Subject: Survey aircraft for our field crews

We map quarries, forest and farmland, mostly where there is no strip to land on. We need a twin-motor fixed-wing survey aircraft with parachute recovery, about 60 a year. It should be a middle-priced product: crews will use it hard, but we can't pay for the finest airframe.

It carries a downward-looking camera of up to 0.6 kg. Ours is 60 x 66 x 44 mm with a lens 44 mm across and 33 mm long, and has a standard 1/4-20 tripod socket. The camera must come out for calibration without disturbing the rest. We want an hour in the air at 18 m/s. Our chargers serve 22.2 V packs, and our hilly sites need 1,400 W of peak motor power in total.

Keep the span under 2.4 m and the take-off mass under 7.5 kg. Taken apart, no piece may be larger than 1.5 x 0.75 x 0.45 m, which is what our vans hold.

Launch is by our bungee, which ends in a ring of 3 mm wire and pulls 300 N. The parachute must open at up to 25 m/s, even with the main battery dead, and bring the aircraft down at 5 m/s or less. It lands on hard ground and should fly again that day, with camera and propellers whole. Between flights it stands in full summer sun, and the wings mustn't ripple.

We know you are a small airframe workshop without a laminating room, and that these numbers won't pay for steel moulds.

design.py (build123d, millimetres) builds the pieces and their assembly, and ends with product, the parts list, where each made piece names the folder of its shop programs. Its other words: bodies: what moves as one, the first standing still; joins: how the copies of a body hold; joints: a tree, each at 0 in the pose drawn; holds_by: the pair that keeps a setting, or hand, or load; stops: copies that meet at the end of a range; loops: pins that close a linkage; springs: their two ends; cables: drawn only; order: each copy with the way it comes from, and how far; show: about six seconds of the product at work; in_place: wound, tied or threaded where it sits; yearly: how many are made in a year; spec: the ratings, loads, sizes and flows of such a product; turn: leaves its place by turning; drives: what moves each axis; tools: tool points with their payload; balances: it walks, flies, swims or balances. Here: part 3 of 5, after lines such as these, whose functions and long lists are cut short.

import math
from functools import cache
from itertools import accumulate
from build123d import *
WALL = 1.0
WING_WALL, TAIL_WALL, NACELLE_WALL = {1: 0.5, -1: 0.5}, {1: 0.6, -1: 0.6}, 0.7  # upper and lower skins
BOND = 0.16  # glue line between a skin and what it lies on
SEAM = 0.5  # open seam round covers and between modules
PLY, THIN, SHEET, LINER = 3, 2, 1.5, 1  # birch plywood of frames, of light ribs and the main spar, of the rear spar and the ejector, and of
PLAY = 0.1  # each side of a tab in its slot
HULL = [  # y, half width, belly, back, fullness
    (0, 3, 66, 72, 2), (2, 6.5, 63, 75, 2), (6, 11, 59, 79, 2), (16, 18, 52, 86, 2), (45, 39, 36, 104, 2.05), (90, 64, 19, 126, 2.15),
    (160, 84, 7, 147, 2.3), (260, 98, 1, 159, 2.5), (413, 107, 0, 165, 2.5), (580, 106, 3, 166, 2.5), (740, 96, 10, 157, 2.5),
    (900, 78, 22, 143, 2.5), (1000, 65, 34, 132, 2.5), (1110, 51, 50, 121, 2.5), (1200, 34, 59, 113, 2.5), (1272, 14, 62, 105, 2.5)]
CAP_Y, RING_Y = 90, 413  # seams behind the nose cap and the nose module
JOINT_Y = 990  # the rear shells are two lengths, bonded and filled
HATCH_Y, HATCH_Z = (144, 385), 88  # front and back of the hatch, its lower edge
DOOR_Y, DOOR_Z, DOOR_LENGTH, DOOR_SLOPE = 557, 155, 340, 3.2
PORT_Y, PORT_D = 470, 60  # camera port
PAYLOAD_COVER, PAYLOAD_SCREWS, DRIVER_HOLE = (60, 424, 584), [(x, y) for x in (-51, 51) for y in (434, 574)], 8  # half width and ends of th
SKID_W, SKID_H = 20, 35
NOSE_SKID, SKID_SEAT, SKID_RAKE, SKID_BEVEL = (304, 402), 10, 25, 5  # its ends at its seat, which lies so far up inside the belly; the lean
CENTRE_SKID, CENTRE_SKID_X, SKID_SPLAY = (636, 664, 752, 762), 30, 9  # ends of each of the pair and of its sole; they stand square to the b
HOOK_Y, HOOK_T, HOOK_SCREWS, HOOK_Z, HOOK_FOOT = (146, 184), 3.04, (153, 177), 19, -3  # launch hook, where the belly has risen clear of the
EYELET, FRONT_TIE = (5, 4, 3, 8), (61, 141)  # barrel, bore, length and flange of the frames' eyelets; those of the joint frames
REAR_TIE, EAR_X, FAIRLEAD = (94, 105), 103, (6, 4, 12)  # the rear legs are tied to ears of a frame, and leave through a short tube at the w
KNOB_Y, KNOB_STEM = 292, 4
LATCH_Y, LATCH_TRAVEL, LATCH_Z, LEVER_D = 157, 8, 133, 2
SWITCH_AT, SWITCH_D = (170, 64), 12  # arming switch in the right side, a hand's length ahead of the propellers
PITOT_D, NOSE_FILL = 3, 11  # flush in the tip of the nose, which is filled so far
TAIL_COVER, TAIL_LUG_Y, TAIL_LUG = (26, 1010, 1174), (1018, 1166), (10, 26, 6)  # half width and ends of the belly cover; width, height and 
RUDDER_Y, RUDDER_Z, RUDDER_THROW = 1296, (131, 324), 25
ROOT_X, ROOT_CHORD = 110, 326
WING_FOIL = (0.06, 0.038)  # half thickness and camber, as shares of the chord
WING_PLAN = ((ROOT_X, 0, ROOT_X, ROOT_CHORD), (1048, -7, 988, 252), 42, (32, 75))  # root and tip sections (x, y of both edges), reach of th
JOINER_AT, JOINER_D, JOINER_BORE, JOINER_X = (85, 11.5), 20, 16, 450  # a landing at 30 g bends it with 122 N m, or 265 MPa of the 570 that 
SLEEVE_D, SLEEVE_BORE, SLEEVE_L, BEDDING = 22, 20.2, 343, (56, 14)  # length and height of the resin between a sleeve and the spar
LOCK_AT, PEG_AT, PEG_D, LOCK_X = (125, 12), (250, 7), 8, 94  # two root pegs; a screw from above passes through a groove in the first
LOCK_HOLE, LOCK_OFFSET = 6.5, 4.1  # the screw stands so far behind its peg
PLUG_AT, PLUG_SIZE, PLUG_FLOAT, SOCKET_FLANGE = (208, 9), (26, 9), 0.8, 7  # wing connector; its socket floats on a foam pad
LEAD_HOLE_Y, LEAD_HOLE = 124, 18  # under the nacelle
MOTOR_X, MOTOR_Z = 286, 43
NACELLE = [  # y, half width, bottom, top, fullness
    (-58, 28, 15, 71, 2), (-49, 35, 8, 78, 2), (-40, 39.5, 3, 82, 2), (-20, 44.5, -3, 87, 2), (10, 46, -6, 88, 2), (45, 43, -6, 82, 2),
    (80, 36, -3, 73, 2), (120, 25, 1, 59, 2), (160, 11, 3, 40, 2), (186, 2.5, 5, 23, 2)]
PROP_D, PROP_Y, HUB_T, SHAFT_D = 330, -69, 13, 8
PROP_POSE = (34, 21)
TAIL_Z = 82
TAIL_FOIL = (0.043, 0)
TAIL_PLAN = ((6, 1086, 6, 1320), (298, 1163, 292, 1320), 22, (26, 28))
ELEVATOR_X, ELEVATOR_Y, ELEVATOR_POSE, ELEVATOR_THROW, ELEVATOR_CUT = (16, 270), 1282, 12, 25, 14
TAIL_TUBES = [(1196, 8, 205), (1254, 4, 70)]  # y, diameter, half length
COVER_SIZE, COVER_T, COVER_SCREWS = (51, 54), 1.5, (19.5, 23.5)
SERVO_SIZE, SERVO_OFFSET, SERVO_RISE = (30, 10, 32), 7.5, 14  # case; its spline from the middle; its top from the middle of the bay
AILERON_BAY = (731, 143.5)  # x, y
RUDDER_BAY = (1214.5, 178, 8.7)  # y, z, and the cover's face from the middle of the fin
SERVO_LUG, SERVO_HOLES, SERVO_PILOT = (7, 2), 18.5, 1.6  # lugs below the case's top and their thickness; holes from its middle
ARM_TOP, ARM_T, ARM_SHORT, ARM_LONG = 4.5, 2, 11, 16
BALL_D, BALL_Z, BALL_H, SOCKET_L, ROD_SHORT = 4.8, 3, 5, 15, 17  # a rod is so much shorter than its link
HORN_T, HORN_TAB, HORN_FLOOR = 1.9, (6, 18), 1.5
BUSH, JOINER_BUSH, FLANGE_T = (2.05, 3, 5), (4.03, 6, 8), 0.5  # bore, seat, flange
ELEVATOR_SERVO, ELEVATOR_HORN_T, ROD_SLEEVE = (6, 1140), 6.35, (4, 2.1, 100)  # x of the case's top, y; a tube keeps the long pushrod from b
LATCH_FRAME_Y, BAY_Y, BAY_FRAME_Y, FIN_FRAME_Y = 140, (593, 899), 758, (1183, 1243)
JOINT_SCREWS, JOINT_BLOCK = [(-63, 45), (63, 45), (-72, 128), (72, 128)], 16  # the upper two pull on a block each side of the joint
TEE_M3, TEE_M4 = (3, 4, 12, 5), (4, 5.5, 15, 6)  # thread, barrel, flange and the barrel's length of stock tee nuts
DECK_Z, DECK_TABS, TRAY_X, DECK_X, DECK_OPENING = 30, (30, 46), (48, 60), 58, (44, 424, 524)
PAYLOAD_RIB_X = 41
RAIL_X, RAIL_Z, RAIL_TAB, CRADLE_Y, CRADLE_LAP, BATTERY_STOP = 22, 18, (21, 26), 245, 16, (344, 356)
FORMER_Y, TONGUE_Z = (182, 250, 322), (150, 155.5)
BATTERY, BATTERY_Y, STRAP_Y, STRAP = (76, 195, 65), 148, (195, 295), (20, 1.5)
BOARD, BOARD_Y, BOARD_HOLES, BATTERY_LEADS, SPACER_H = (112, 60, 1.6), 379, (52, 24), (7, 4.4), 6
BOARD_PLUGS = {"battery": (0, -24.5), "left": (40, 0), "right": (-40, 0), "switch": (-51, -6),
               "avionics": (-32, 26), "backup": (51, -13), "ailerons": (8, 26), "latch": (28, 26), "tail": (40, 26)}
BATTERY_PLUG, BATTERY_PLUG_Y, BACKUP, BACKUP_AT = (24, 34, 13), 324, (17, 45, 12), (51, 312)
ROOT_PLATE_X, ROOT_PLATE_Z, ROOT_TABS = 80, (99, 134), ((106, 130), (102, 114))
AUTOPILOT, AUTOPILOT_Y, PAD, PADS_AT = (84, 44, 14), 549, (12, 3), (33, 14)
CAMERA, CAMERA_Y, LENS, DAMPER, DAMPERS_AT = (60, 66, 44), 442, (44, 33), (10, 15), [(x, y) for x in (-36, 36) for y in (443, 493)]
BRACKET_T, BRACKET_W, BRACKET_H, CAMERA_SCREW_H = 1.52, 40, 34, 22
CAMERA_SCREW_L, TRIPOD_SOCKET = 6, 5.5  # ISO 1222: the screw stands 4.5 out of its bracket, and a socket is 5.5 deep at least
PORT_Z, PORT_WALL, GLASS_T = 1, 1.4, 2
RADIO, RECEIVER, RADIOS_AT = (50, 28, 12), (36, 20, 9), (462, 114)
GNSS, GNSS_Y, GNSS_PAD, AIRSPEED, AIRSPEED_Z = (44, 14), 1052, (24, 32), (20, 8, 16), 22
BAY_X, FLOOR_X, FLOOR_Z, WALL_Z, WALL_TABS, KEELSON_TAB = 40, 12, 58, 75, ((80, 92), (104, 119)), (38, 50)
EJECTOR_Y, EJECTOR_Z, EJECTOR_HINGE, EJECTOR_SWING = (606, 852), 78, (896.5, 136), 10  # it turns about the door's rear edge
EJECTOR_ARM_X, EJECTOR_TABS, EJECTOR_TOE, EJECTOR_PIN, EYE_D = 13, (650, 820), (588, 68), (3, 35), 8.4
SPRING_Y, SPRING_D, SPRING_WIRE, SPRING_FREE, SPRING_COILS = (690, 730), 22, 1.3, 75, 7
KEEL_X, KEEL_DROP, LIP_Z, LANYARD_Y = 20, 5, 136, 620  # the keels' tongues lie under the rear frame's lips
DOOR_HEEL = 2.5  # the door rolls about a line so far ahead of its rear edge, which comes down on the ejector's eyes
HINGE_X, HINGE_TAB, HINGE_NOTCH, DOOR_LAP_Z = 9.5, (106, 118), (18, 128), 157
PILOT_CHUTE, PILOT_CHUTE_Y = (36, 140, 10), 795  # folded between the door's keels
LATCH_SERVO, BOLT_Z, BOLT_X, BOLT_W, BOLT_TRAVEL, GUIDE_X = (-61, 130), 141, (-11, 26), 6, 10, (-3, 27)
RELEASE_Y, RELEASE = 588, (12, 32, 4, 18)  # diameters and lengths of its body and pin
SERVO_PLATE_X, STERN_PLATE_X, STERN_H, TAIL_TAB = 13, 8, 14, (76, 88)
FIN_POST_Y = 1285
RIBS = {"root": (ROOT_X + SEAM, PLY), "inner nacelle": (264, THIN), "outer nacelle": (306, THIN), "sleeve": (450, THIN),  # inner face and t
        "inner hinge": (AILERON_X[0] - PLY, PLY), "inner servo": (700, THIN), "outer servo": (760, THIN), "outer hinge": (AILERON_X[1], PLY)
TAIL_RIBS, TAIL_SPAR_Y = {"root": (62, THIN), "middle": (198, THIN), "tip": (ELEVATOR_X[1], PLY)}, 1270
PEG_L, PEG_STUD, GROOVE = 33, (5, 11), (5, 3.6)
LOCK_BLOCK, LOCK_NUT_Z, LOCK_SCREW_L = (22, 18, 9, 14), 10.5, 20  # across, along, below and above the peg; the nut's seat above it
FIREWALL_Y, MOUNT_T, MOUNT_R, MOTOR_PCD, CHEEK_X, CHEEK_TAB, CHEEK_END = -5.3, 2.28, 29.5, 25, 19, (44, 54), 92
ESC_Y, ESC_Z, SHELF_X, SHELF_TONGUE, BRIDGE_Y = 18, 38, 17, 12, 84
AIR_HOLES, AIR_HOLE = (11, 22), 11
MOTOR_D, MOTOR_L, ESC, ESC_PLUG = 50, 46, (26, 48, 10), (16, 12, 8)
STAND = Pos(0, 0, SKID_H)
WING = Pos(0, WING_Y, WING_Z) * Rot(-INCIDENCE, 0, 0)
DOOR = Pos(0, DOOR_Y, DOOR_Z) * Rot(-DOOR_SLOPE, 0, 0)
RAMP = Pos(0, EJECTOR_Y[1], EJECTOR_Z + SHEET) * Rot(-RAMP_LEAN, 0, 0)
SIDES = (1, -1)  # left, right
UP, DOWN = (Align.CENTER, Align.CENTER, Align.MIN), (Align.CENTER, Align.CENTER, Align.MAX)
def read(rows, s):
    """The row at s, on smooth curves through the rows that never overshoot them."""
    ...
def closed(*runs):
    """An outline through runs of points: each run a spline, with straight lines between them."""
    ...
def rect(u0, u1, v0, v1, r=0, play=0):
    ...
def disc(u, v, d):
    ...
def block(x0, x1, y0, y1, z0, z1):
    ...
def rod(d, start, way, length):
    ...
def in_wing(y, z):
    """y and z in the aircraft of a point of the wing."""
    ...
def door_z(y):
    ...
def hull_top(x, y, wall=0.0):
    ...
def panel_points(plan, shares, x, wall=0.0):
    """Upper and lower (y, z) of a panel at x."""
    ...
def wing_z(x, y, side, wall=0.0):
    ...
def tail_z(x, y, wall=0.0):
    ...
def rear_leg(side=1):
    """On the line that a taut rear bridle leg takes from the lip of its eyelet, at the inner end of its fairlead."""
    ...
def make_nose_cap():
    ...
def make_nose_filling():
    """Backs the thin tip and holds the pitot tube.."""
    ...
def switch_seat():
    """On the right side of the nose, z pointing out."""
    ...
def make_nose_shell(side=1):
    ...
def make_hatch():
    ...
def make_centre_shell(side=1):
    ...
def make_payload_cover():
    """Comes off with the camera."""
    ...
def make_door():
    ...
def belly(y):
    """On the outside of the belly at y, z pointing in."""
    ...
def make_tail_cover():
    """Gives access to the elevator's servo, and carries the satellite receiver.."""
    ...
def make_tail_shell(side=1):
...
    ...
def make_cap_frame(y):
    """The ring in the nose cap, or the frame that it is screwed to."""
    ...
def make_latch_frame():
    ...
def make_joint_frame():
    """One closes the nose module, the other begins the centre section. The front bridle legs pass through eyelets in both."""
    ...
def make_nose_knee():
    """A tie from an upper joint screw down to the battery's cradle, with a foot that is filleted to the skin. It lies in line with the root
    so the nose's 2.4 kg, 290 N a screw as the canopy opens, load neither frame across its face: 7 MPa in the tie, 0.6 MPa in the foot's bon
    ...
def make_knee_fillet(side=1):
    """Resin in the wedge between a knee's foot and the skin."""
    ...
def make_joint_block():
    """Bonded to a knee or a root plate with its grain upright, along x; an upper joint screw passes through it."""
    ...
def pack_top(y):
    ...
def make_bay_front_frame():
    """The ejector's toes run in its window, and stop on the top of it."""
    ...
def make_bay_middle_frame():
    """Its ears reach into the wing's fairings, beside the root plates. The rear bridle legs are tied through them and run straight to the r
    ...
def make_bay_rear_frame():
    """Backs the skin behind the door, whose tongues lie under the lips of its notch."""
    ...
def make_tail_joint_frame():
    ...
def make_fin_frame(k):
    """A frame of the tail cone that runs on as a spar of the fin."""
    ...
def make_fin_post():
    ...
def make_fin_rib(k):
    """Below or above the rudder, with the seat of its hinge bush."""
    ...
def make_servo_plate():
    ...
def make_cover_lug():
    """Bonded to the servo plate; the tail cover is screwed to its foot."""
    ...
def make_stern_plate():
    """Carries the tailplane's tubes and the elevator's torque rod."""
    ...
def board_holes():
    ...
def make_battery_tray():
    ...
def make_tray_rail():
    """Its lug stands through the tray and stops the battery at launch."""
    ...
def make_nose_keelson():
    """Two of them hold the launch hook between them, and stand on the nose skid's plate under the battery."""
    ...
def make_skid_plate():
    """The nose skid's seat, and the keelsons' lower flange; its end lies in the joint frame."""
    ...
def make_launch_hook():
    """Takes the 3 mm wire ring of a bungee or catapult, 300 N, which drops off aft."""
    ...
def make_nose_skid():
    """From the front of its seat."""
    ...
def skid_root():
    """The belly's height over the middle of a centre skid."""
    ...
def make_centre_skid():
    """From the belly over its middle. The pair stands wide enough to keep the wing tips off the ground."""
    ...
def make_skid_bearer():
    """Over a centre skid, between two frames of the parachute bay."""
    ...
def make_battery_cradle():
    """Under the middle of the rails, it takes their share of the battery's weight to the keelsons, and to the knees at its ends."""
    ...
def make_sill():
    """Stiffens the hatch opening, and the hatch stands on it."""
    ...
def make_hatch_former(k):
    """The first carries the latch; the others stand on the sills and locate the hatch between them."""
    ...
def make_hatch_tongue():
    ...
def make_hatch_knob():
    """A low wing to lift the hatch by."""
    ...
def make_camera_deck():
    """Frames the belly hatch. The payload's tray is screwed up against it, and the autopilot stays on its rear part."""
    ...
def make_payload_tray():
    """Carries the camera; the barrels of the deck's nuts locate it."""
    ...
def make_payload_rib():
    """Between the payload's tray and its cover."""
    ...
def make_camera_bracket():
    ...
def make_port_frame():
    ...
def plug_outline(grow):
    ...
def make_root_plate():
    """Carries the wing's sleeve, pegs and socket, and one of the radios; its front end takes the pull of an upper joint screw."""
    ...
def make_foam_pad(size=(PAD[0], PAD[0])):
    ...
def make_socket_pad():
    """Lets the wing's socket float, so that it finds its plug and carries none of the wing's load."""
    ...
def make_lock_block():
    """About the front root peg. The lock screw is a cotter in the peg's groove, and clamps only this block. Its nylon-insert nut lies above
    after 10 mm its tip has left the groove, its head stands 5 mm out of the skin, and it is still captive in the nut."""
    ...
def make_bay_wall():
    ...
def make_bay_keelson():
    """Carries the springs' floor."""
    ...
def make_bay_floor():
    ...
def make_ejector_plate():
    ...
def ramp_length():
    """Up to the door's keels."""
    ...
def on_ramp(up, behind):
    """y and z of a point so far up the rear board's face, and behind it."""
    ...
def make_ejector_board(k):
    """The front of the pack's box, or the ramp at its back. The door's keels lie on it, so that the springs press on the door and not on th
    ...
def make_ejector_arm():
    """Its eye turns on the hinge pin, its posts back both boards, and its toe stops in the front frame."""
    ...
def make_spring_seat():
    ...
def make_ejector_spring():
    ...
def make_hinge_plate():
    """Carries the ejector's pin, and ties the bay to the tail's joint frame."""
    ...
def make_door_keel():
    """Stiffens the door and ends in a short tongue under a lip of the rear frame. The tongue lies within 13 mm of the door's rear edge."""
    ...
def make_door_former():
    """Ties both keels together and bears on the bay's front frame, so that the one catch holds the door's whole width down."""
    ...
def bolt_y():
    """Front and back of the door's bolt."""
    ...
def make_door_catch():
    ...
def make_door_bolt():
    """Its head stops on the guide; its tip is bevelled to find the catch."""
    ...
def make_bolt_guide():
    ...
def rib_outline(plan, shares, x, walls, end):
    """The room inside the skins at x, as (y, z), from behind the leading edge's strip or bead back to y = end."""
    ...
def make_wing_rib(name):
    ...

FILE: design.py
def make_root_peg():
    """From its shoulder on the root rib: the peg points along z, its M5 stud the other way."""
    r, (stud, reach), (root, width), at = PEG_D / 2, PEG_STUD, GROOVE, RIBS["root"][0] - LOCK_X
    with BuildPart() as peg:
        with BuildSketch(Plane.XZ):
            Polygon((0, -reach), (stud / 2 - 0.6, -reach), (stud / 2, 0.6 - reach), (stud / 2, -2), (stud / 2 - 0.6, -2), (stud / 2 - 0.6, 0), (r, 0), (r, at - width / 2), (root / 2, at - width / 2),
                    (root / 2, at + width / 2), (r, at + width / 2), (r, PEG_L - 1.5), (r - 1, PEG_L), (0, PEG_L), align=None)
        revolve(axis=Axis.Z)
    return peg.part


def make_tail_rib(name):
    x, thick = TAIL_RIBS[name]
    with BuildPart() as rib:
        with BuildSketch():
            add(rib_outline(TAIL_PLAN, TAIL_FOIL, x + thick, TAIL_WALL, {"root": TAIL_SPAR_Y + 5, "middle": TAIL_SPAR_Y, "tip": ELEVATOR_Y + 14}[name]))
            add([disc(y, 0, d + 2 * PLAY) for y, d, reach in TAIL_TUBES if reach > x] or disc(ELEVATOR_Y, 0, BUSH[1] + PLAY), mode=Mode.SUBTRACT)
        extrude(amount=thick)
    return rib.part


def make_tail_spar():
    edge = [(x, tail_z(x, TAIL_SPAR_Y + THIN, TAIL_WALL[1] + BOND - PLAY)) for x in (sum(TAIL_RIBS["root"]), TAIL_RIBS["middle"][0], TAIL_RIBS["tip"][0])]
    with BuildPart() as spar:
        with BuildSketch():
            add(Face(closed(edge, [(x, -z) for x, z in edge[::-1]])))
        extrude(amount=THIN)
    return spar.part


def cross(radius):
    return [(radius, 0), (0, radius), (-radius, 0), (0, -radius)]


def make_firewall():
    """With the motor off, the controller slides out through it on its shelf, leads and all."""
    with BuildPart() as wall:
        with BuildSketch():
            add(ring(FIREWALL_Y, rows=NACELLE, wall=NACELLE_WALL))
            add([*slots(span(CHEEK_X, PLY), CHEEK_TAB), rect(-SHELF_X, SHELF_X, *span(ESC_Z, THIN), play=PLAY)], mode=Mode.SUBTRACT)
            with Locations((0, MOTOR_Z)):
                Circle(MOTOR_PCD / 2 + 3.2, mode=Mode.SUBTRACT)
                with Locations(*cross(MOUNT_R)):
                    Circle((TEE_M3[1] + PLAY) / 2, mode=Mode.SUBTRACT)
                with Locations(*((side * AIR_HOLES[0], -AIR_HOLES[1]) for side in SIDES)):
                    Circle(AIR_HOLE / 2, mode=Mode.SUBTRACT)
                for side in SIDES:
                    SlotCenterPoint((side * AIR_HOLES[0] * 0.7, AIR_HOLES[1] * 0.7), (side * AIR_HOLES[0], AIR_HOLES[1]), AIR_HOLE, mode=Mode.SUBTRACT)
                with GridLocations(60, 32, 2, 2):
                    Circle(AIR_HOLE / 2, mode=Mode.SUBTRACT)
        extrude(amount=PLY)
    return wall.part


def make_cheek():
    """Stands on the wing over a rib, and braces the firewall; its foot suits either side of the nacelle."""
    inner, outer = (panel_points(WING_PLAN, WING_FOIL, x, -0.02)[0] for x in middle(MOTOR_X, 2 * (CHEEK_X + PLY)))
    y0, back = FIREWALL_Y + PLY, [(y, max(z, read(outer, y)[1])) for y, z in inner]
    foot = [p for p in back[2:] if p[0] < CHEEK_END - 10] + [tuple(read(back, CHEEK_END))]
    with BuildPart() as cheek:
        with BuildSketch():
            add([Face(closed(foot, [(CHEEK_END, ESC_Z + 8)], [(y0, MOTOR_Z + 28)], [(y0, foot[0][1] + 2)])), rect(FIREWALL_Y, y0, *CHEEK_TAB)])
            add([disc(17, MOTOR_Z + 1, 22), disc(44, MOTOR_Z - 1, 20), disc(68, MOTOR_Z - 3, 12), rect(*span(BRIDGE_Y, THIN), *middle(ESC_Z + THIN / 2, 5), play=PLAY)], mode=Mode.SUBTRACT)
        extrude(amount=PLY)
    return cheek.part


def make_controller_shelf():
    """A slide, captive behind the motor's plate: its edges run in the firewall, its tongue in the bridge."""
    with BuildPart() as shelf:
        with BuildSketch() as outline:
            add([rect(-SHELF_X, SHELF_X, FIREWALL_Y + PLAY, BRIDGE_Y), rect(-SHELF_TONGUE, SHELF_TONGUE, BRIDGE_Y, BRIDGE_Y + 5)])
            chamfer(outline.vertices().group_by(Axis.Y)[-1], 2)
            add(rect(-11, 11, 1, ESC_Y - 3, 5), mode=Mode.SUBTRACT)
        extrude(amount=THIN)
    return shelf.part


def make_shelf_bridge():
    z = ESC_Z + THIN / 2
    with BuildPart() as bridge:
        with BuildSketch():
            add([rect(-CHEEK_X, CHEEK_X, z - 7, z + 4), rect(-CHEEK_X - PLY, CHEEK_X + PLY, *middle(z, 5))])
            add(rect(-SHELF_TONGUE, SHELF_TONGUE, *span(ESC_Z, THIN), play=PLAY), mode=Mode.SUBTRACT)
        extrude(amount=THIN)
    return bridge.part


def make_motor_plate():
    """Takes the motor's four M3 screws on their 25 mm circle; it passes the nacelle's mouth, through which its own are reached."""
    with BuildPart() as plate:
        with BuildSketch():
            Circle(MOTOR_PCD / 2 + 5)
            for angle in (0, 90):
                SlotCenterToCenter(2 * MOUNT_R, 8, rotation=angle)
            Circle(5, mode=Mode.SUBTRACT)
            with Locations(*cross(MOUNT_R), *cross(MOTOR_PCD / 2)):
                Circle(1.7, mode=Mode.SUBTRACT)
        extrude(amount=MOUNT_T)
    return plate.part

def make_power_board():
    with BuildPart() as board:
        with BuildSketch():
            RectangleRounded(*BOARD[:2], 3)
            with Locations(*board_holes()):
                Circle(1.6, mode=Mode.SUBTRACT)
            add([disc(side * BATTERY_LEADS[0], BOARD_PLUGS["battery"][1], BATTERY_LEADS[1]) for side in SIDES], mode=Mode.SUBTRACT)
        extrude(amount=BOARD[2])
    return board.part


# ================================================================ bought parts
MOTOR_BACK = FIREWALL_Y - MOUNT_T
HUB_Z = MOTOR_BACK - PROP_Y  # the propeller's seat, from the motor's back
BEARING, BEARING_Z = (6, 13, 5), (4, 36)
SHAFT_END, MAGNET_T, MAGNET_GAP = BEARING_Z[0] - 0.5, 2.5, 1  # the shaft ends in the encoder's magnet, so far from its chip
ENCODER_SEAT, ENCODER_BORE, ENCODER_BOSS = 3, 8, (9, 2)  # its depth in the motor's base and its room round the magnet; its boss lies in the motor plate's hole
SOCKET_SEAT = RIBS["root"][0] - ROOT_PLATE_X - PLY  # the root plate's face, from the root rib's


def make_tube(outside, bore, length):
    """Tubes, rods, washers, spacers and plain discs."""
    with BuildPart() as tube:
        with BuildSketch():
            Circle(outside / 2)
            if bore:
                Circle(bore / 2, mode=Mode.SUBTRACT)
        extrude(amount=length)
    return tube.part


def make_pin(d, length):
    with BuildPart() as pin:
        Cylinder(d / 2, length, align=UP)
        chamfer(pin.edges().filter_by(GeomType.CIRCLE), d / 10)
    return pin.part


def make_screw(d, length, head, high, key):
    """A socket screw; without a head a set screw, without a key a threaded rod."""
    with BuildPart() as screw:
        Cylinder(d / 2, length, align=DOWN)
        if head:
            Cylinder(head / 2, high, align=UP)
        if key:
            with BuildSketch(Plane.XY.offset(high)):
                RegularPolygon(key / 2, 6, major_radius=False)
            extrude(amount=-0.5 * min(d, high or d), mode=Mode.SUBTRACT)
    return screw.part


def make_tapping_screw():
    with BuildPart() as screw:
        with BuildSketch(Plane.XZ):
            Polygon((0, -6.5), (0.2, -6.5), (1.1, -4.7), (1.1, 0), (2.1, 0), (2.1, 1), (1.4, 1.8), (0, 1.8), align=None)
        revolve(axis=Axis.Z)
        with BuildSketch(Plane.XY.offset(1.8)):
            Rectangle(2.2, 0.5)
            Rectangle(0.5, 2.2)
        extrude(amount=-0.9, mode=Mode.SUBTRACT)
    return screw.part


def make_nut(d, flats, high, collar=0):
    """With a collar, a nylon-insert nut."""
    with BuildPart() as nut:
        with BuildSketch():
            RegularPolygon(flats / 2, 6, major_radius=False)
        extrude(amount=high)
        if collar:
            Cylinder(0.45 * flats, high + collar, align=UP)
        Hole(d / 2)
    return nut.part


def make_tee_nut(thread, barrel, flange, length):
    # Its prongs bite into the plywood
    with BuildPart() as nut:
        Cylinder(barrel / 2, length, align=UP)
        Cylinder(flange / 2, 1, align=DOWN)
        Hole(thread / 2)
    return nut.part


def make_eyelet():
    """Its flange lies on z = 0."""
    barrel, bore, length, flange = EYELET
    with BuildPart() as eyelet:
        Cylinder(flange / 2, 0.5, align=UP)
        Cylinder(barrel / 2, length - 0.5, align=DOWN)
        Hole(bore / 2)
        fillet(eyelet.edges().group_by(Axis.Z)[-1].sort_by(SortBy.RADIUS)[0], 0.8)
    return eyelet.part


def make_case(size, corner=2):
    with BuildPart() as case:
        with BuildSketch():
            RectangleRounded(*size[:2], corner)
        extrude(amount=size[2])
    return case.part


def make_controller():
    """With the plug of its supply and signal leads behind it."""
    with BuildPart() as controller:
        add(make_case(ESC))
        add(block(*middle(0, ESC_PLUG[0]), *span(ESC[1] / 2, ESC_PLUG[1]), *middle(ESC[2] / 2, ESC_PLUG[2])))
    return controller.part


def make_motor_base():
    with BuildPart() as base:
        Cylinder(MOTOR_D / 2, 7, align=UP)
        Cylinder(8.5, BEARING_Z[1] + BEARING[2], align=UP)
        Hole(4.5)
        add([rod(BEARING[1], (0, 0, z), (0, 0, 1), length) for z, length in ((0, BEARING_Z[0] + BEARING[2]), (BEARING_Z[1], BEARING[2]))], mode=Mode.SUBTRACT)
        add([rod(3, (*at, 0), (0, 0, 1), 7) for at in cross(MOTOR_PCD / 2)], mode=Mode.SUBTRACT)
    return base.part


def make_motor_winding():
    with BuildPart() as winding:
        with BuildSketch(Plane.XY.offset(9)):
            Circle(12)
            with PolarLocations(15.5, 12):
                RectangleRounded(9, 5.6, 1.5)
            Circle(8.5, mode=Mode.SUBTRACT)
        extrude(amount=MOTOR_L - 14)
    return winding.part


def make_motor_bell():
    """The magnet ring with its shaft and the propeller adapter, whose knurled face is drawn plain."""
    with BuildPart() as bell:
        with BuildSketch(Plane.XZ):
            Polygon((0, SHAFT_END), (BEARING[0] / 2, SHAFT_END), (BEARING[0] / 2, MOTOR_L - 3.5), (21, MOTOR_L - 3.5), (21, 8), (MOTOR_D / 2, 8), (MOTOR_D / 2, MOTOR_L - 3), (MOTOR_D / 2 - 3, MOTOR_L), (10, MOTOR_L),
                    (10, MOTOR_L + 4), (7, MOTOR_L + 6), (7, HUB_Z - 4), (10, HUB_Z - 3), (10, HUB_Z), (SHAFT_D / 2, HUB_Z), (SHAFT_D / 2, HUB_Z + 24), (0, HUB_Z + 24), align=None)
        revolve(axis=Axis.Z)
        with BuildSketch(Plane.XY.offset(MOTOR_L)):
            with PolarLocations(16.5, 10):
                Circle(3)
        extrude(amount=-4, mode=Mode.SUBTRACT)
    return bell.part


def make_motor_encoder():
    """Potted in a cap behind the rear bearing. It gives the controller the shaft's angle over the whole turn, at rest too."""
    with BuildPart() as encoder:
        Cylinder(BEARING[1] / 2, ENCODER_SEAT, align=UP)
        Cylinder(ENCODER_BOSS[0] / 2, ENCODER_BOSS[1], align=DOWN)
        chamfer(encoder.edges().group_by(Axis.Z)[0], 0.5)
        with Locations((0, 0, SHAFT_END - MAGNET_T - MAGNET_GAP)):
            Cylinder(ENCODER_BORE / 2, ENCODER_SEAT, align=UP, mode=Mode.SUBTRACT)
    return encoder.part


def make_servo():
    """Its spline stands on the z axis, the top of its case at z = 0."""
    (length, width, high), (drop, lug) = SERVO_SIZE, SERVO_LUG
    with BuildPart() as servo:
        with Locations((-SERVO_OFFSET, 0)):
            Box(length, width, high, align=DOWN)
        with BuildSketch(Plane.XY.offset(-drop)):
            with Locations((-SERVO_OFFSET, 0)):
                RectangleRounded(2 * SERVO_HOLES + 6, width, 2)
                with GridLocations(2 * SERVO_HOLES, 0, 2, 1):
                    Circle(1.2, mode=Mode.SUBTRACT)
        extrude(amount=lug)
        Cylinder(4.5, 1, align=UP)
        add(rod(6.06, (0, 0, -8), (0, 0, 1), 9), mode=Mode.SUBTRACT)
    return servo.part


def make_servo_arm():
    """The 25-tooth output with its arm, along x."""
    with BuildPart() as arm:
        with BuildSketch(Plane.XY.offset(ARM_TOP - ARM_T)):
            Circle(4)
            with Locations((ARM_LONG / 2, 0)):
                SlotCenterToCenter(ARM_LONG, 5.6)
            with Locations((ARM_SHORT, 0), (ARM_LONG, 0)):
                Circle(1.05, mode=Mode.SUBTRACT)
        extrude(amount=ARM_T)
        add([rod(8, (0, 0, 1.1), (0, 0, 1), 2), rod(6, (0, 0, -7.95), (0, 0, 1), 10)])
    return arm.part


def make_link_ball():
    with BuildPart() as ball:
        with Locations((0, 0, BALL_Z)):
            Sphere(BALL_D / 2)
        Cylinder(1.8, 1.5, align=UP)
        Box(BALL_D + 1, BALL_D + 1, BALL_H, align=UP, mode=Mode.INTERSECT)
        Hole(1.05)
    return ball.part


def make_link_socket():
    with BuildPart() as socket:
        Cylinder(3.5, 2.6)
        add([block(0, 6, -2, 2, -1.3, 1.3), rod(4.4, (5, 0, 0), (1, 0, 0), SOCKET_L - 5)])
        Sphere(BALL_D / 2 + 0.03, rotation=(0, 0, 90), mode=Mode.SUBTRACT)
        add(rod(2, (7, 0, 0), (1, 0, 0), SOCKET_L), mode=Mode.SUBTRACT)
    return socket.part


def make_grommet():
    """Its groove takes the wing's skin."""
    r, groove = LEAD_HOLE / 2, WING_WALL[1] / 2 + PLAY
    with BuildPart() as grommet:
        with BuildSketch(Plane.XZ):
            add([rect(r - 2, r + 1, -2.5, 2.5, 0.8), rect(r - 1, r + 1.5, groove, 2.5, 0.8)])
            add(rect(r, r + 3, -groove, groove), mode=Mode.SUBTRACT)
        revolve(axis=Axis.Z)
    return grommet.part


def make_strap():
    """Round the battery and under the tray; its ends lap over the whole of the battery's top."""
    with BuildPart() as strap:
        with BuildSketch():
            add(rect(*middle(0, BATTERY[0]), -PLY, BATTERY[2] + STRAP[1], STRAP[1], STRAP[1]))
            add(rect(*middle(0, BATTERY[0]), -PLY, BATTERY[2]), mode=Mode.SUBTRACT)
        extrude(amount=STRAP[0] / 2, both=True)
    return strap.part


def make_camera():
    """Its lens looks down from z = 0; the 1/4-20 UNC socket is in its back."""
    y = CAMERA_Y - PORT_Y
    with BuildPart() as camera:
        add(block(*middle(0, CAMERA[0]), y, y + CAMERA[1], 0, CAMERA[2]))
        fillet(camera.edges(), 2.5)
        Cylinder(LENS[0] / 2, LENS[1], align=DOWN)
        add([rod(LENS[0] - 8, (0, 0, -LENS[1]), (0, 0, 1), 3), rod(6.35, (0, y + CAMERA[1], CAMERA_SCREW_H), (0, -1, 0), TRIPOD_SOCKET)], mode=Mode.SUBTRACT)
    return camera.part


def make_autopilot():
    with BuildPart() as pilot:
        add(make_case(AUTOPILOT, 3))
        with BuildSketch(Plane.XY.offset(AUTOPILOT[2])):
            RectangleRounded(38, 38, 5)
        extrude(amount=18)
    return pilot.part


def make_switch():
    with BuildPart() as switch:
        Cylinder(SWITCH_D / 2, 16, align=DOWN)
        Cylinder(SWITCH_D / 2 + 1.5, 1, align=UP)
        Cylinder(4, 2, align=UP)
    return switch.part


def make_wing_plug():
    """Along z from the root rib's face."""
    with BuildPart() as plug:
        with BuildSketch():
            add(plug_outline(0).moved(Pos(-PLUG_AT[0], -PLUG_AT[1])))
        extrude(amount=9, both=True)
        chamfer(plug.edges().group_by(Axis.Z)[-1], 0.8)
    return plug.part


def make_wing_socket():
    """Its flange stands on the foam pad; its mouth is chamfered."""
    outline = lambda grow: plug_outline(grow).moved(Pos(-PLUG_AT[0], -PLUG_AT[1]))
    with BuildPart() as socket:
        with BuildSketch(Plane.XY.offset(1.5)):
            add(outline(2))
        extrude(amount=SOCKET_SEAT + PLY + 2)
        with BuildSketch(Plane.XY.offset(SOCKET_SEAT - PAD[1])):
            add(outline(SOCKET_FLANGE))
        extrude(amount=-1.5)
        with BuildSketch():
            add(outline(PLAY))
        extrude(amount=9.2, mode=Mode.SUBTRACT)
        chamfer(socket.faces().sort_by(Axis.Z)[0].inner_wires()[0].edges(), 1)
    return socket.part


def make_latch_body():
    """From the hatch's first former forward, about the pin; a spring inside shoots the pin."""
    y0, y1 = LATCH_Y - 5, FORMER_Y[0]
    with BuildPart() as body:
        add(block(-4.5, 4.5, y0, y1, -4, 4))
        add([rod(2.6, (0, y0, 0), (0, 1, 0), y1 - y0 - 3), block(-1.1, 1.1, LATCH_Y - LEVER_D / 2, LATCH_Y + LATCH_TRAVEL + LEVER_D / 2, 0, 4)], mode=Mode.SUBTRACT)
    return body.part


def make_latch_pin():
    with BuildPart() as pin:
        add([rod(2.5, (0, LATCH_FRAME_Y, 0), (0, 1, 0), 28), rod(LEVER_D, (0, LATCH_Y, 0), (0, 0, 1), hull_top(0, LATCH_Y + LATCH_TRAVEL) + 1 - LATCH_Z)])
    return pin.part


def make_parachute():
    """The canopy in its deployment bag, 1.2 litres, as packed in the ejector's box."""
    y0, z, (foot, _), (y1, _) = EJECTOR_Y[0] + SHEET + SEAM, EJECTOR_Z + SHEET, on_ramp(0, -SEAM), on_ramp(ramp_length() - 2, -SEAM)
    with BuildPart() as pack:
        with BuildSketch(Plane.YZ):
            Polygon((y0, z), (foot, z), (y1, pack_top(y1)), (y0, pack_top(y0)), align=None)
        extrude(amount=BAY_X - SEAM, both=True)
        fillet(pack.edges(), 8)
    return pack.part


def make_release():
    """Joins bridle and riser, and lets the canopy go when the load comes off. It is rated 2940 N, twice the 1410 N of all four legs as the canopy opens."""
    d, length, pin, reach = RELEASE
    with BuildPart() as release:
        with BuildSketch(Plane.XZ):
            Polygon((0, 0), (pin / 2, 0), (pin / 2, reach - 3), (d / 2, reach + 4), (d / 2, reach + length - 3), (d / 2 - 3, reach + length), (0, reach + length), align=None)
        revolve(axis=Axis.Z)
    return release.part


# ================================================================ places
def athwart(y, thick=PLY):
    """For a flat piece drawn as (x, z) whose front face is at y."""
    return Location(Plane.XZ.offset(-y - thick))


def lengthwise(x, side=1, thick=PLY):
    """For a flat piece drawn as (y, z) whose inner face is x from the middle."""
    return Location(Plane.YZ.offset(x if side > 0 else -x - thick))


def spanwise(y, side, thick):
    return athwart(y, thick) if side > 0 else Location(Plane((0, y, 0), (-1, 0, 0), (0, 1, 0)))


def along(at, way):
    return Location(Plane(at, z_dir=way))


def spot(place, *at):
    return [round(v, 3) for v in (place * Pos(*at or (0, 0, 0))).position]


def stood(place, *at):
    """A point of the aircraft as it stands on its skids."""
    return spot(STAND * place, *at)


def heading(place, *way):
    return [round(v, 5) for v in (place * Pos(*way)).position - place.position]


def aileron_bay(side):
    """y points out of the skin, z outboard."""
    (x, y), half = AILERON_BAY, COVER_SIZE[0] / 2
    tilt = math.degrees(math.atan2(wing_z(x, y + half, -1) - wing_z(x, y - half, -1), 2 * half))
    face = Pos(side * x, y, wing_z(x, y, -1)) * Rot(tilt, 0, 0) * Location(Plane((0, 0, 0), (0, -side, 0), (side, 0, 0)))
    return WING * face * Pos(0, -SERVO_SIZE[1] / 2 - PLAY - COVER_T, 0)


def linkage(servo, radius, arm_way, far):
    """A servo's arm, and the balls, sockets and rod from it to the point far; all lie in one plane."""
    local = lambda p: (servo.inverse() * Pos(*p)).position
    way, end = local(servo.position + Vector(arm_way)), local(far)
    ends = [(radius * way.normalized().X, radius * way.normalized().Y), (end.X, end.Y)]
    turn, length = math.degrees(math.atan2(ends[1][1] - ends[0][1], ends[1][0] - ends[0][0])), math.dist(*ends)
    balls = [servo * Pos(*at, ARM_TOP) for at in ends]
    return {"servo": servo, "arm": servo * Rot(0, 0, math.degrees(math.atan2(way.Y, way.X))), "balls": balls, "length": round(length - ROD_SHORT),
            "sockets": [ball * Pos(0, 0, BALL_Z) * Rot(0, 0, turn + back) for ball, back in zip(balls, (0, 180))],
            "rod": balls[0] * Rot(0, 0, turn) * Pos((length - round(length - ROD_SHORT)) / 2, 0, BALL_Z) * Rot(0, -90, 0)}


PITOT_L, M2_NUT, M2_NYLOC, M3_NYLOC, M5_NYLOC = 30, (2, 4, 1.6), (2, 4, 1.6, 0.6), (3, 5.5, 2.4, 1.6), (5, 8, 4.7, 1.5)
M3_WASHER, M4_WASHER, M5_WASHER, M8_WASHER = (7, 3.2, 0.5), (9, 4.3, 0.8), (10, 5.3, 1), (16, 8.4, 1.6)
M3_SPRING, M8_SPRING = (7, 3.2, 0.5), (16, 8.4, 0.5)
TAIL = Pos(0, 0, TAIL_Z)
ELEVATOR = Pos(0, ELEVATOR_Y, TAIL_Z) * Rot(ELEVATOR_POSE, 0, 0)
ELEVATOR_HORN = ELEVATOR * Location(Plane((ELEVATOR_SERVO[0] - ARM_TOP, 0, 0), (0, 0, -1), (1, 0, 0)))
NACELLES = [WING * Pos(side * MOTOR_X, 0, 0) for side in SIDES]
GROMMET_AT = Pos(0, LEAD_HOLE_Y, wing_z(MOTOR_X, LEAD_HOLE_Y, 1, WING_WALL[1] / 2)) * Rot(math.degrees(math.atan2(wing_z(MOTOR_X, LEAD_HOLE_Y + 5, 1) - wing_z(MOTOR_X, LEAD_HOLE_Y - 5, 1), 10)), 0, 0)
MOTORS = [place * Pos(0, MOTOR_BACK, MOTOR_Z) * Rot(90, 0, 0) for place in NACELLES]
ROTORS = [place * Rot(0, 0, 90 + angle) for place, angle in zip(MOTORS, PROP_POSE)]
BAYS = [*map(aileron_bay, SIDES), Location(Plane((SERVO_SIZE[1] / 2 + PLAY + COVER_T - RUDDER_BAY[2], *RUDDER_BAY[:2]), (0, 1, 0), (0, 0, 1)))]
HORNS = [*(WING * Location(aileron_horn(side)) for side in SIDES), Location(rudder_horn())]
LATCH_LEAN = math.asin(BOLT_TRAVEL / 2 / ARM_SHORT)
LINKS = [  # both ailerons, rudder, elevator, door latch
    *(linkage(bay * Rot(0, 0, turn) * Pos(SERVO_OFFSET, 0, SERVO_RISE), ARM_LONG, heading(horn, 0, 1, 0), spot(horn, 0, ARM_LONG, 0)) for bay, horn, turn in zip(BAYS, HORNS, (180, 0, 0))),
    linkage(Location(Plane((*ELEVATOR_SERVO, TAIL_Z), (0, 1, 0), (-1, 0, 0))), ARM_SHORT, heading(ELEVATOR_HORN, 1, 0, 0), spot(ELEVATOR_HORN, ARM_SHORT, 0, 0)),
    linkage(Location(Plane((LATCH_SERVO[0], BAY_Y[0] - PLY - SERVO_LUG[0], LATCH_SERVO[1]), (0, 0, 1), (0, -1, 0))), ARM_SHORT,
            (math.sin(LATCH_LEAN), 0, math.cos(LATCH_LEAN)), (BOLT_X[0], 0, BOLT_Z))]
LUGS = [link["servo"] * Pos(end * SERVO_HOLES - SERVO_OFFSET, 0, SERVO_LUG[1] - SERVO_LUG[0]) for link in LINKS for end in SIDES]
HINGES = [  # where each pin enters its surface, z pointing in: ailerons, rudder, elevator tips
    *(WING * along(*pin) for side in SIDES for pin in aileron_pins(side)), *(along(*pin) for pin in rudder_pins()),
    *(ELEVATOR * Rot(0, turn, 0) * along(*elevator_pins()[1]) for turn in (0, 180))]
PEGS = [WING * along((side * RIBS["root"][0], *at), (-side, 0, 0)) for side in SIDES for at in (LOCK_AT, PEG_AT)]
PLUGS = [WING * Location(Plane((side * RIBS["root"][0], *PLUG_AT), (0, 1, 0), (-side, 0, 0))) for side in SIDES]
HOOK_BOLTS = [along((HOOK_T / 2 + THIN, y, HOOK_Z), (1, 0, 0)) for y in HOOK_SCREWS]
JOINT_NUTS = [along((x, RING_Y + PLY + seat, z), (0, -1, 0)) for (x, z), seat in zip(JOINT_SCREWS, (PLY, PLY, JOINT_BLOCK, JOINT_BLOCK))]
JOINT_HEADS = [along((x, RING_Y - PLY - seat, z), (0, -1, 0)) for (x, z), seat in zip(JOINT_SCREWS, (0, 0, JOINT_BLOCK, JOINT_BLOCK))]
JOINT_BLOCKS = [Location(Plane((side * JOINT_SCREWS[-1][0], RING_Y + way * PLY, JOINT_SCREWS[-1][1]), (0, 0, 1), (0, way, 0))) for way in (-1, 1) for side in SIDES]
CENTRE_SKIDS = [Pos(side * CENTRE_SKID_X, 0, skid_root()) * Rot(0, -side * SKID_SPLAY, 0) * lengthwise(-SKID_W / 2) for side in SIDES]
EYELETS = [along((side * x, y, z), (0, way, 0)) for (x, z), y, way in ((FRONT_TIE, RING_Y - PLY, -1), (FRONT_TIE, RING_Y + PLY, 1), (REAR_TIE, BAY_FRAME_Y, -1)) for side in SIDES]
BEDDINGS = [WING * Pos(side * x, 0, 0) for side in SIDES for x in (sum(RIBS["root"]) + SEAM + BEDDING[0] / 2, JOINER_X - SEAM - BEDDING[0] / 2)]
LOCKS = [Pos(side * LOCK_X, *in_wing(*LOCK_AT)) for side in SIDES]
BOARD_AT = Pos(0, BOARD_Y, DECK_Z + PLY + SPACER_H)
BRACKET_Z = DECK_Z + DAMPER[1]
CAMERA_AT = Pos(0, PORT_Y, BRACKET_Z + BRACKET_T)
PILOT_Z = DECK_Z + PLY + PAD[1]
RADIOS = [Location(Plane((side * ROOT_PLATE_X, *RADIOS_AT), (0, 1, 0), (-side, 0, 0))) for side in SIDES]
GNSS_AT = belly(GNSS_Y) * Pos(0, 0, WALL + PLAY + PAD[1])
MOUNT_SCREWS = [place * Pos(*at, 0) for place in MOTORS for at in cross(MOUNT_R)]
MOUNT_NUTS = [place * Pos(0, 0, -MOUNT_T - 2 * PLY) for place in MOUNT_SCREWS]
MOTOR_SCREWS = [place * Pos(*at, -MOUNT_T) * Rot(180, 0, 0) for place in MOTORS for at in cross(MOTOR_PCD / 2)]
CONES = [place * Pos(0, 0, HUB_Z + HUB_T + M8_WASHER[2] + M8_SPRING[2]) for place in ROTORS]
DOOR_EDGE = DOOR * Pos(0, DOOR_LENGTH - DOOR_HEEL, hull_top(0, DOOR_Y + DOOR_LENGTH, WALL) - door_z(DOOR_Y + DOOR_LENGTH))
NOSE_Z = sum(HULL[0][2:4]) / 2
RELEASE_AT = Location(Plane((0, RELEASE_Y, hull_top(0, RELEASE_Y + RELEASE[3] + RELEASE[1] / 2) + RELEASE[0] / 2 + 1.2), z_dir=(0, 1, -0.025)))

if __name__ == "__main__":
    both = lambda x, thick=PLY: [lengthwise(x, side, thick) for side in SIDES]
    ribs = lambda name: [STAND * WING * place * rib for rib in [make_wing_rib(name)] for place in both(*RIBS[name])]
    tail_ribs = lambda name: [STAND * TAIL * place * rib for rib in [make_tail_rib(name)] for place in both(*TAIL_RIBS[name])]
    copies = lambda piece, places: [STAND * place * piece for place in places]
    under = lambda depth: Pos(0, 0, -depth) * Rot(180, 0, 0)
    assembly = Compound(children=[
        STAND * make_nose_cap(),  # Nose cap-1
        STAND * athwart(CAP_Y - PLY) * make_cap_frame(CAP_Y - PLY),  # Cap ring-1
        STAND * along((0, 0, NOSE_Z), (0, 1, 0)) * make_tube(PITOT_D, 1.5, PITOT_L),  # Pitot tube-1
        STAND * make_nose_filling(),  # Nose filling-1
        STAND * athwart(CAP_Y) * make_cap_frame(CAP_Y),  # Nose frame-1
        STAND * make_nose_shell(),  # Left nose shell-1
        STAND * make_nose_shell(-1),  # Right nose shell-1
        STAND * athwart(LATCH_FRAME_Y) * make_latch_frame(),  # Latch frame-1
        *copies(make_joint_frame(), [athwart(RING_Y - PLY), athwart(RING_Y)]),  # Joint frame
        STAND * Pos(0, 0, DECK_Z) * make_battery_tray(),  # Battery tray-1
        *copies(make_tray_rail(), both(RAIL_X)),  # Tray rail
        *copies(make_nose_keelson(), both(HOOK_T / 2, THIN)),  # Nose keelson
        STAND * athwart(CRADLE_Y) * make_battery_cradle(),  # Battery cradle-1
        *copies(make_nose_knee(), both(ROOT_PLATE_X)),  # Nose knee
        STAND * make_knee_fillet(),  # Left knee fillet-1
        STAND * make_knee_fillet(-1),  # Right knee fillet-1
        STAND * lengthwise(-HOOK_T / 2) * make_launch_hook(),  # Launch hook-1
        *copies(make_tube(*M3_WASHER), [place * side for place in HOOK_BOLTS for side in (Location(), under(HOOK_T + 2 * THIN))]),  # Hook washer
        *copies(make_screw(3, 14, 5.5, 3, 2.5), [place * Pos(0, 0, M3_WASHER[2]) for place in HOOK_BOLTS]),  # Hook screw
        *copies(make_nut(*M3_NYLOC), [place * under(HOOK_T + 2 * THIN + M3_WASHER[2]) for place in HOOK_BOLTS]),  # Hook nut
        STAND * make_joining_strip("nose keel"),  # Nose keel strip-1
        STAND * Pos(0, 0, SKID_SEAT) * make_skid_plate(),  # Skid plate-1
        STAND * Pos(0, NOSE_SKID[0], SKID_SEAT) * make_nose_skid(),  # Nose skid-1
        *copies(make_sill(), [Pos(0, 0, HATCH_Z - PLY), Pos(0, 0, HATCH_Z) * Rot(0, 180, 0)]),  # Sill
        STAND * Pos(0, BATTERY_Y + BATTERY[1] / 2, DECK_Z + PLY) * make_case(BATTERY, 5),  # Battery-1
        *copies(make_strap(), [Pos(0, y, DECK_Z + PLY) * Rot(90, 0, 0) for y in STRAP_Y]),  # Battery strap
        STAND * Pos(0, BATTERY_PLUG_Y, DECK_Z + PLY + BATTERY[2]) * make_foam_pad(BATTERY_PLUG[:2]),  # Plug pad-1
        STAND * Pos(0, BATTERY_PLUG_Y, DECK_Z + PLY + BATTERY[2] + PAD[1]) * make_case(BATTERY_PLUG),  # Battery plug-1
        STAND * Pos(*BACKUP_AT, DECK_Z + PLY) * make_case(BACKUP),  # Backup battery-1
        STAND * BOARD_AT * make_power_board(),  # Power board-1
        *copies(make_tube(7, 4.3, SPACER_H), [BOARD_AT * Pos(*at, -SPACER_H) for at in board_holes()]),  # Board spacer
        *copies(make_screw(3, 12, 5.5, 3, 2.5), [BOARD_AT * Pos(*at, BOARD[2]) for at in board_holes()]),  # Board screw
        *copies(make_tee_nut(*TEE_M3), [BOARD_AT * Pos(*at, -SPACER_H - PLY) for at in board_holes()]),  # Board nut
        STAND * Location(switch_seat()) * make_switch(),  # Arming switch-1
        STAND * Location(switch_seat()) * under(WALL + 0.7) * make_nut(SWITCH_D, 14, 2),  # Switch nut-1
        STAND * Pos(0, LATCH_FRAME_Y - AIRSPEED[1] / 2, AIRSPEED_Z) * make_case(AIRSPEED, 1),  # Airspeed sensor-1
        STAND * make_hatch(),  # Hatch-1
        STAND * athwart(FORMER_Y[0]) * make_hatch_former(0),  # Front hatch former-1
        STAND * athwart(FORMER_Y[1]) * make_hatch_former(1),  # Middle hatch former-1
        STAND * athwart(FORMER_Y[2]) * make_hatch_former(2),  # Rear hatch former-1
        STAND * lengthwise(-PLY / 2) * make_hatch_tongue(),  # Hatch tongue-1
        STAND * Pos(0, KNOB_Y, hull_top(0, KNOB_Y + 3.5) + 0.03) * Rot(0, 0, 40) * make_hatch_knob(),  # Hatch knob-1
        STAND * Pos(0, 0, LATCH_Z) * make_latch_body(),  # Hatch latch-1
        STAND * Pos(0, 0, LATCH_Z) * make_latch_pin(),  # Hatch latch pin-1
        *copies(make_nut_pad(TEE_M4), JOINT_NUTS[:2]),  # Joint nut pad
        *copies(make_joint_block(), JOINT_BLOCKS),  # Joint block
        *copies(make_tee_nut(*TEE_M4), JOINT_NUTS),  # Joint tee nut
        *copies(make_tube(*M4_WASHER), JOINT_HEADS),  # Joint washer
        *copies(make_screw(4, 12, 7, 4, 3), [place * Pos(0, 0, M4_WASHER[2]) for place in JOINT_HEADS[:2]]),  # Joint screw
        *copies(make_screw(4, 40, 7, 4, 3), [place * Pos(0, 0, M4_WASHER[2]) for place in JOINT_HEADS[2:]]),  # Upper joint screw
        *copies(make_eyelet(), EYELETS),  # Bridle eyelet
        STAND * make_centre_shell(),  # Left centre shell-1
        STAND * make_centre_shell(-1),  # Right centre shell-1
        STAND * make_joining_strip("centre keel"),  # Centre keel strip-1
        STAND * make_joining_strip("front spine"),  # Front spine strip-1
        STAND * make_joining_strip("rear spine"),  # Rear spine strip-1
        STAND * make_cord_doubler(),  # Left cord doubler-1
        STAND * make_cord_doubler(-1),  # Right cord doubler-1
        *copies(make_tube(*FAIRLEAD), [Location(rear_leg(side)) for side in SIDES]),  # Fairlead
        STAND * make_skid_strip(),  # Left skid strip-1
        STAND * make_skid_strip(-1),  # Right skid strip-1
        *copies(make_skid_bearer(), both(CENTRE_SKID_X - PLY / 2)),  # Skid bearer
        *copies(make_centre_skid(), CENTRE_SKIDS),  # Centre skid
        STAND * Pos(0, 0, DECK_Z) * make_camera_deck(),  # Camera deck-1
        *copies(make_tee_nut(*TEE_M3), [Pos(*at, DECK_Z + PLY) * Rot(180, 0, 0) for at in PAYLOAD_SCREWS]),  # Deck nut
        STAND * Pos(0, 0, DECK_Z - PLY) * make_payload_tray(),  # Payload tray-1
        *copies(make_payload_rib(), both(PAYLOAD_RIB_X, THIN)),  # Payload rib
        STAND * make_payload_cover(),  # Payload cover-1
        *copies(make_tube(*M3_WASHER), [Pos(*at, DECK_Z) * under(PLY) for at in PAYLOAD_SCREWS]),  # Payload washer
        *copies(make_screw(3, 10, 5.5, 3, 2.5), [Pos(*at, DECK_Z) * under(PLY + M3_WASHER[2]) for at in PAYLOAD_SCREWS]),  # Payload screw
        STAND * Pos(0, PORT_Y, PORT_Z) * make_port_frame(),  # Port frame-1
        STAND * Pos(0, PORT_Y, PORT_Z + PORT_WALL) * make_tube(55, 0, GLASS_T),  # Port glass-1
        *copies(make_tube(DAMPER[0], 3, DAMPER[1]), [Pos(*at, DECK_Z) for at in DAMPERS_AT]),  # Camera damper
        *copies(make_screw(3, 6, 5.5, 3, 2.5), [Pos(*at, DECK_Z) * under(PLY) for at in DAMPERS_AT]),  # Lower damper screw
        *copies(make_screw(3, 5, 5.5, 3, 2.5), [Pos(*at, BRACKET_Z + BRACKET_T) for at in DAMPERS_AT]),  # Upper damper screw
        STAND * Pos(0, 0, BRACKET_Z) * make_camera_bracket(),  # Camera bracket-1
        STAND * CAMERA_AT * make_camera(),  # Camera-1

        STAND * along((0, CAMERA_Y + CAMERA[1] + BRACKET_T, BRACKET_Z + BRACKET_T + CAMERA_SCREW_H), (0, 1, 0)) * make_screw(6.35, CAMERA_SCREW_L, 11, 3.4, 4),  # Camera screw-1
        STAND * RADIOS[1] * make_case(RADIO),  # Data radio-1
        STAND * RADIOS[0] * make_case(RECEIVER),  # Control receiver-1
        *copies(make_root_plate(), both(ROOT_PLATE_X)),  # Root plate
        *copies(make_foam_pad(), [Pos(u * PADS_AT[0], AUTOPILOT_Y + v * PADS_AT[1], DECK_Z + PLY) for u in SIDES for v in SIDES]),  # Autopilot pad
        STAND * Pos(0, AUTOPILOT_Y, PILOT_Z) * make_autopilot(),  # Autopilot-1
        STAND * WING * along((SEAM - ROOT_X, *JOINER_AT), (1, 0, 0)) * make_tube(SLEEVE_D, SLEEVE_BORE, 2 * (ROOT_X - SEAM)),  # Centre sleeve-1
        STAND * WING * along((-JOINER_X, *JOINER_AT), (1, 0, 0)) * make_tube(JOINER_D, JOINER_BORE, 2 * JOINER_X),  # Wing joiner-1
        *copies(make_lock_block(), LOCKS),  # Lock block
        *copies(make_nut(*M3_NYLOC), [place * Pos(0, LOCK_OFFSET) * under(-LOCK_NUT_Z) * Rot(0, 0, 30) for place in LOCKS]),  # Lock screw nut
        *copies(make_screw(3, LOCK_SCREW_L, 5.5, 3, 2.5), [place * Pos(0, LOCK_OFFSET, LOCK_BLOCK[3]) for place in LOCKS]),  # Lock screw
        *copies(make_socket_pad(), [place * Pos(0, 0, SOCKET_SEAT - PAD[1]) for place in PLUGS]),  # Socket pad
        *copies(make_wing_socket(), PLUGS),  # Wing socket
        STAND * athwart(BAY_Y[0] - PLY) * make_bay_front_frame(),  # Bay front frame-1
        STAND * athwart(BAY_FRAME_Y) * make_bay_middle_frame(),  # Bay middle frame-1
        STAND * athwart(BAY_Y[1]) * make_bay_rear_frame(),  # Bay rear frame-1
        *copies(make_bay_wall(), both(BAY_X, LINER)),  # Bay wall
        STAND * lengthwise(-PLY / 2) * make_bay_keelson(),  # Bay keelson-1
        STAND * Pos(0, 0, FLOOR_Z) * make_bay_floor(),  # Bay floor-1
        STAND * Pos(0, 0, EJECTOR_Z) * make_ejector_plate(),  # Ejector plate-1
        STAND * Pos(0, 0, EJECTOR_Z + SHEET) * athwart(EJECTOR_Y[0], SHEET) * make_ejector_board(0),  # Front ejector board-1
        STAND * RAMP * athwart(0, SHEET) * make_ejector_board(1),  # Rear ejector board-1
        *copies(make_ejector_arm(), both(EJECTOR_ARM_X)),  # Ejector arm
        STAND * along((-EJECTOR_PIN[1] / 2, *EJECTOR_HINGE), (1, 0, 0)) * make_pin(*EJECTOR_PIN),  # Ejector pin-1
        *copies(make_spring_seat(), [Pos(0, y, z) for z in (FLOOR_Z + THIN, EJECTOR_Z - PLY) for y in SPRING_Y]),  # Spring seat
        *copies(make_ejector_spring(), [Pos(0, y, FLOOR_Z + THIN) for y in SPRING_Y]),  # Ejector spring
        STAND * make_parachute(),  # Parachute-1
        STAND * Pos(0, PILOT_CHUTE_Y, pack_top(PILOT_CHUTE_Y)) * Rot(-DOOR_SLOPE, 0, 0) * make_case(PILOT_CHUTE, 8),  # Pilot chute-1
        STAND * DOOR * make_door(),  # Parachute door-1
        *copies(make_door_keel(), both(KEEL_X)),  # Door keel
        STAND * athwart(BAY_Y[0] - PLY) * make_door_former(),  # Door former-1
        STAND * lengthwise(KEEL_X - PLY) * make_door_catch(),  # Door catch-1
        *copies(make_hinge_plate(), both(HINGE_X)),  # Hinge plate
        STAND * make_bolt_guide(),  # Bolt guide-1
        STAND * Pos(0, 0, BOLT_Z) * athwart(bolt_y()[0], HORN_T) * make_door_bolt(),  # Door bolt-1
        STAND * RELEASE_AT * make_release(),  # Canopy release-1
        STAND * athwart(JOINT_Y - PLY / 2) * make_tail_joint_frame(),  # Tail joint frame-1
        STAND * make_joining_band(),  # Joining band-1
        STAND * make_tail_shell(),  # Left tail shell-1
        STAND * make_tail_shell(-1),  # Right tail shell-1
        STAND * make_fin_bead(),  # Fin bead-1
        STAND * lengthwise(SERVO_PLATE_X) * make_servo_plate(),  # Servo plate-1
        *copies(make_cover_lug(), [belly(y) * Pos(0, 0, WALL + PLAY) for y in TAIL_LUG_Y]),  # Cover lug
        STAND * make_tail_cover(),  # Tail cover-1
        *copies(make_tapping_screw(), [belly(y) * under(0) for y in TAIL_LUG_Y]),  # Tail cover screw
        STAND * GNSS_AT * Pos(0, 0, -PAD[1]) * make_foam_pad(GNSS_PAD),  # Receiver pad-1
        STAND * GNSS_AT * make_tube(GNSS[0], 0, GNSS[1]),  # Satellite receiver-1
        STAND * athwart(FIN_FRAME_Y[0]) * make_fin_frame(0),  # Front fin frame-1
        STAND * athwart(FIN_FRAME_Y[1]) * make_fin_frame(1),  # Rear fin frame-1
        *copies(make_stern_plate(), both(STERN_PLATE_X)),  # Stern plate
        STAND * Pos(0, 0, RUDDER_Z[0] - PLY) * make_fin_rib(0),  # Lower fin rib-1
        STAND * Pos(0, 0, RUDDER_Z[1]) * make_fin_rib(1),  # Upper fin rib-1
        STAND * athwart(FIN_POST_Y, THIN) * make_fin_post(),  # Fin post-1
        STAND * make_rudder(),  # Rudder-1
        STAND * along((-TAIL_TUBES[0][2], TAIL_TUBES[0][0], TAIL_Z), (1, 0, 0)) * make_tube(TAIL_TUBES[0][1], 6, 2 * TAIL_TUBES[0][2]),  # Tailplane tube-1
        STAND * along((-TAIL_TUBES[1][2], TAIL_TUBES[1][0], TAIL_Z), (1, 0, 0)) * make_tube(TAIL_TUBES[1][1], 0, 2 * TAIL_TUBES[1][2]),  # Tailplane rod-1
        *copies(make_tailplane_skin(), [TAIL, TAIL * Rot(0, 180, 0)]),  # Tailplane skin A
        *copies(make_tailplane_skin(-1), [TAIL * Rot(0, 180, 0), TAIL]),  # Tailplane skin B
        *copies(make_tailplane_bead(), [TAIL, TAIL * Rot(0, 180, 0)]),  # Tailplane bead
        *tail_ribs("root"),  # Tailplane root rib
        *tail_ribs("middle"),  # Tailplane middle rib
        *tail_ribs("tip"),  # Tailplane tip rib
        *copies(make_tail_spar(), [TAIL * spanwise(TAIL_SPAR_Y, side, THIN) for side in SIDES]),  # Tailplane spar
        *copies(make_elevator(), [ELEVATOR, ELEVATOR * Rot(0, 180, 0)]),  # Elevator
        STAND * ELEVATOR * Rot(0, 90, 0) * make_torque_rod(),  # Torque rod-1
        *copies(make_bush(JOINER_BUSH), [along((side * (STERN_PLATE_X + PLY), ELEVATOR_Y, TAIL_Z), (-side, 0, 0)) for side in SIDES]),  # Torque rod bush
        STAND * ELEVATOR_HORN * make_elevator_horn(),  # Elevator horn-1
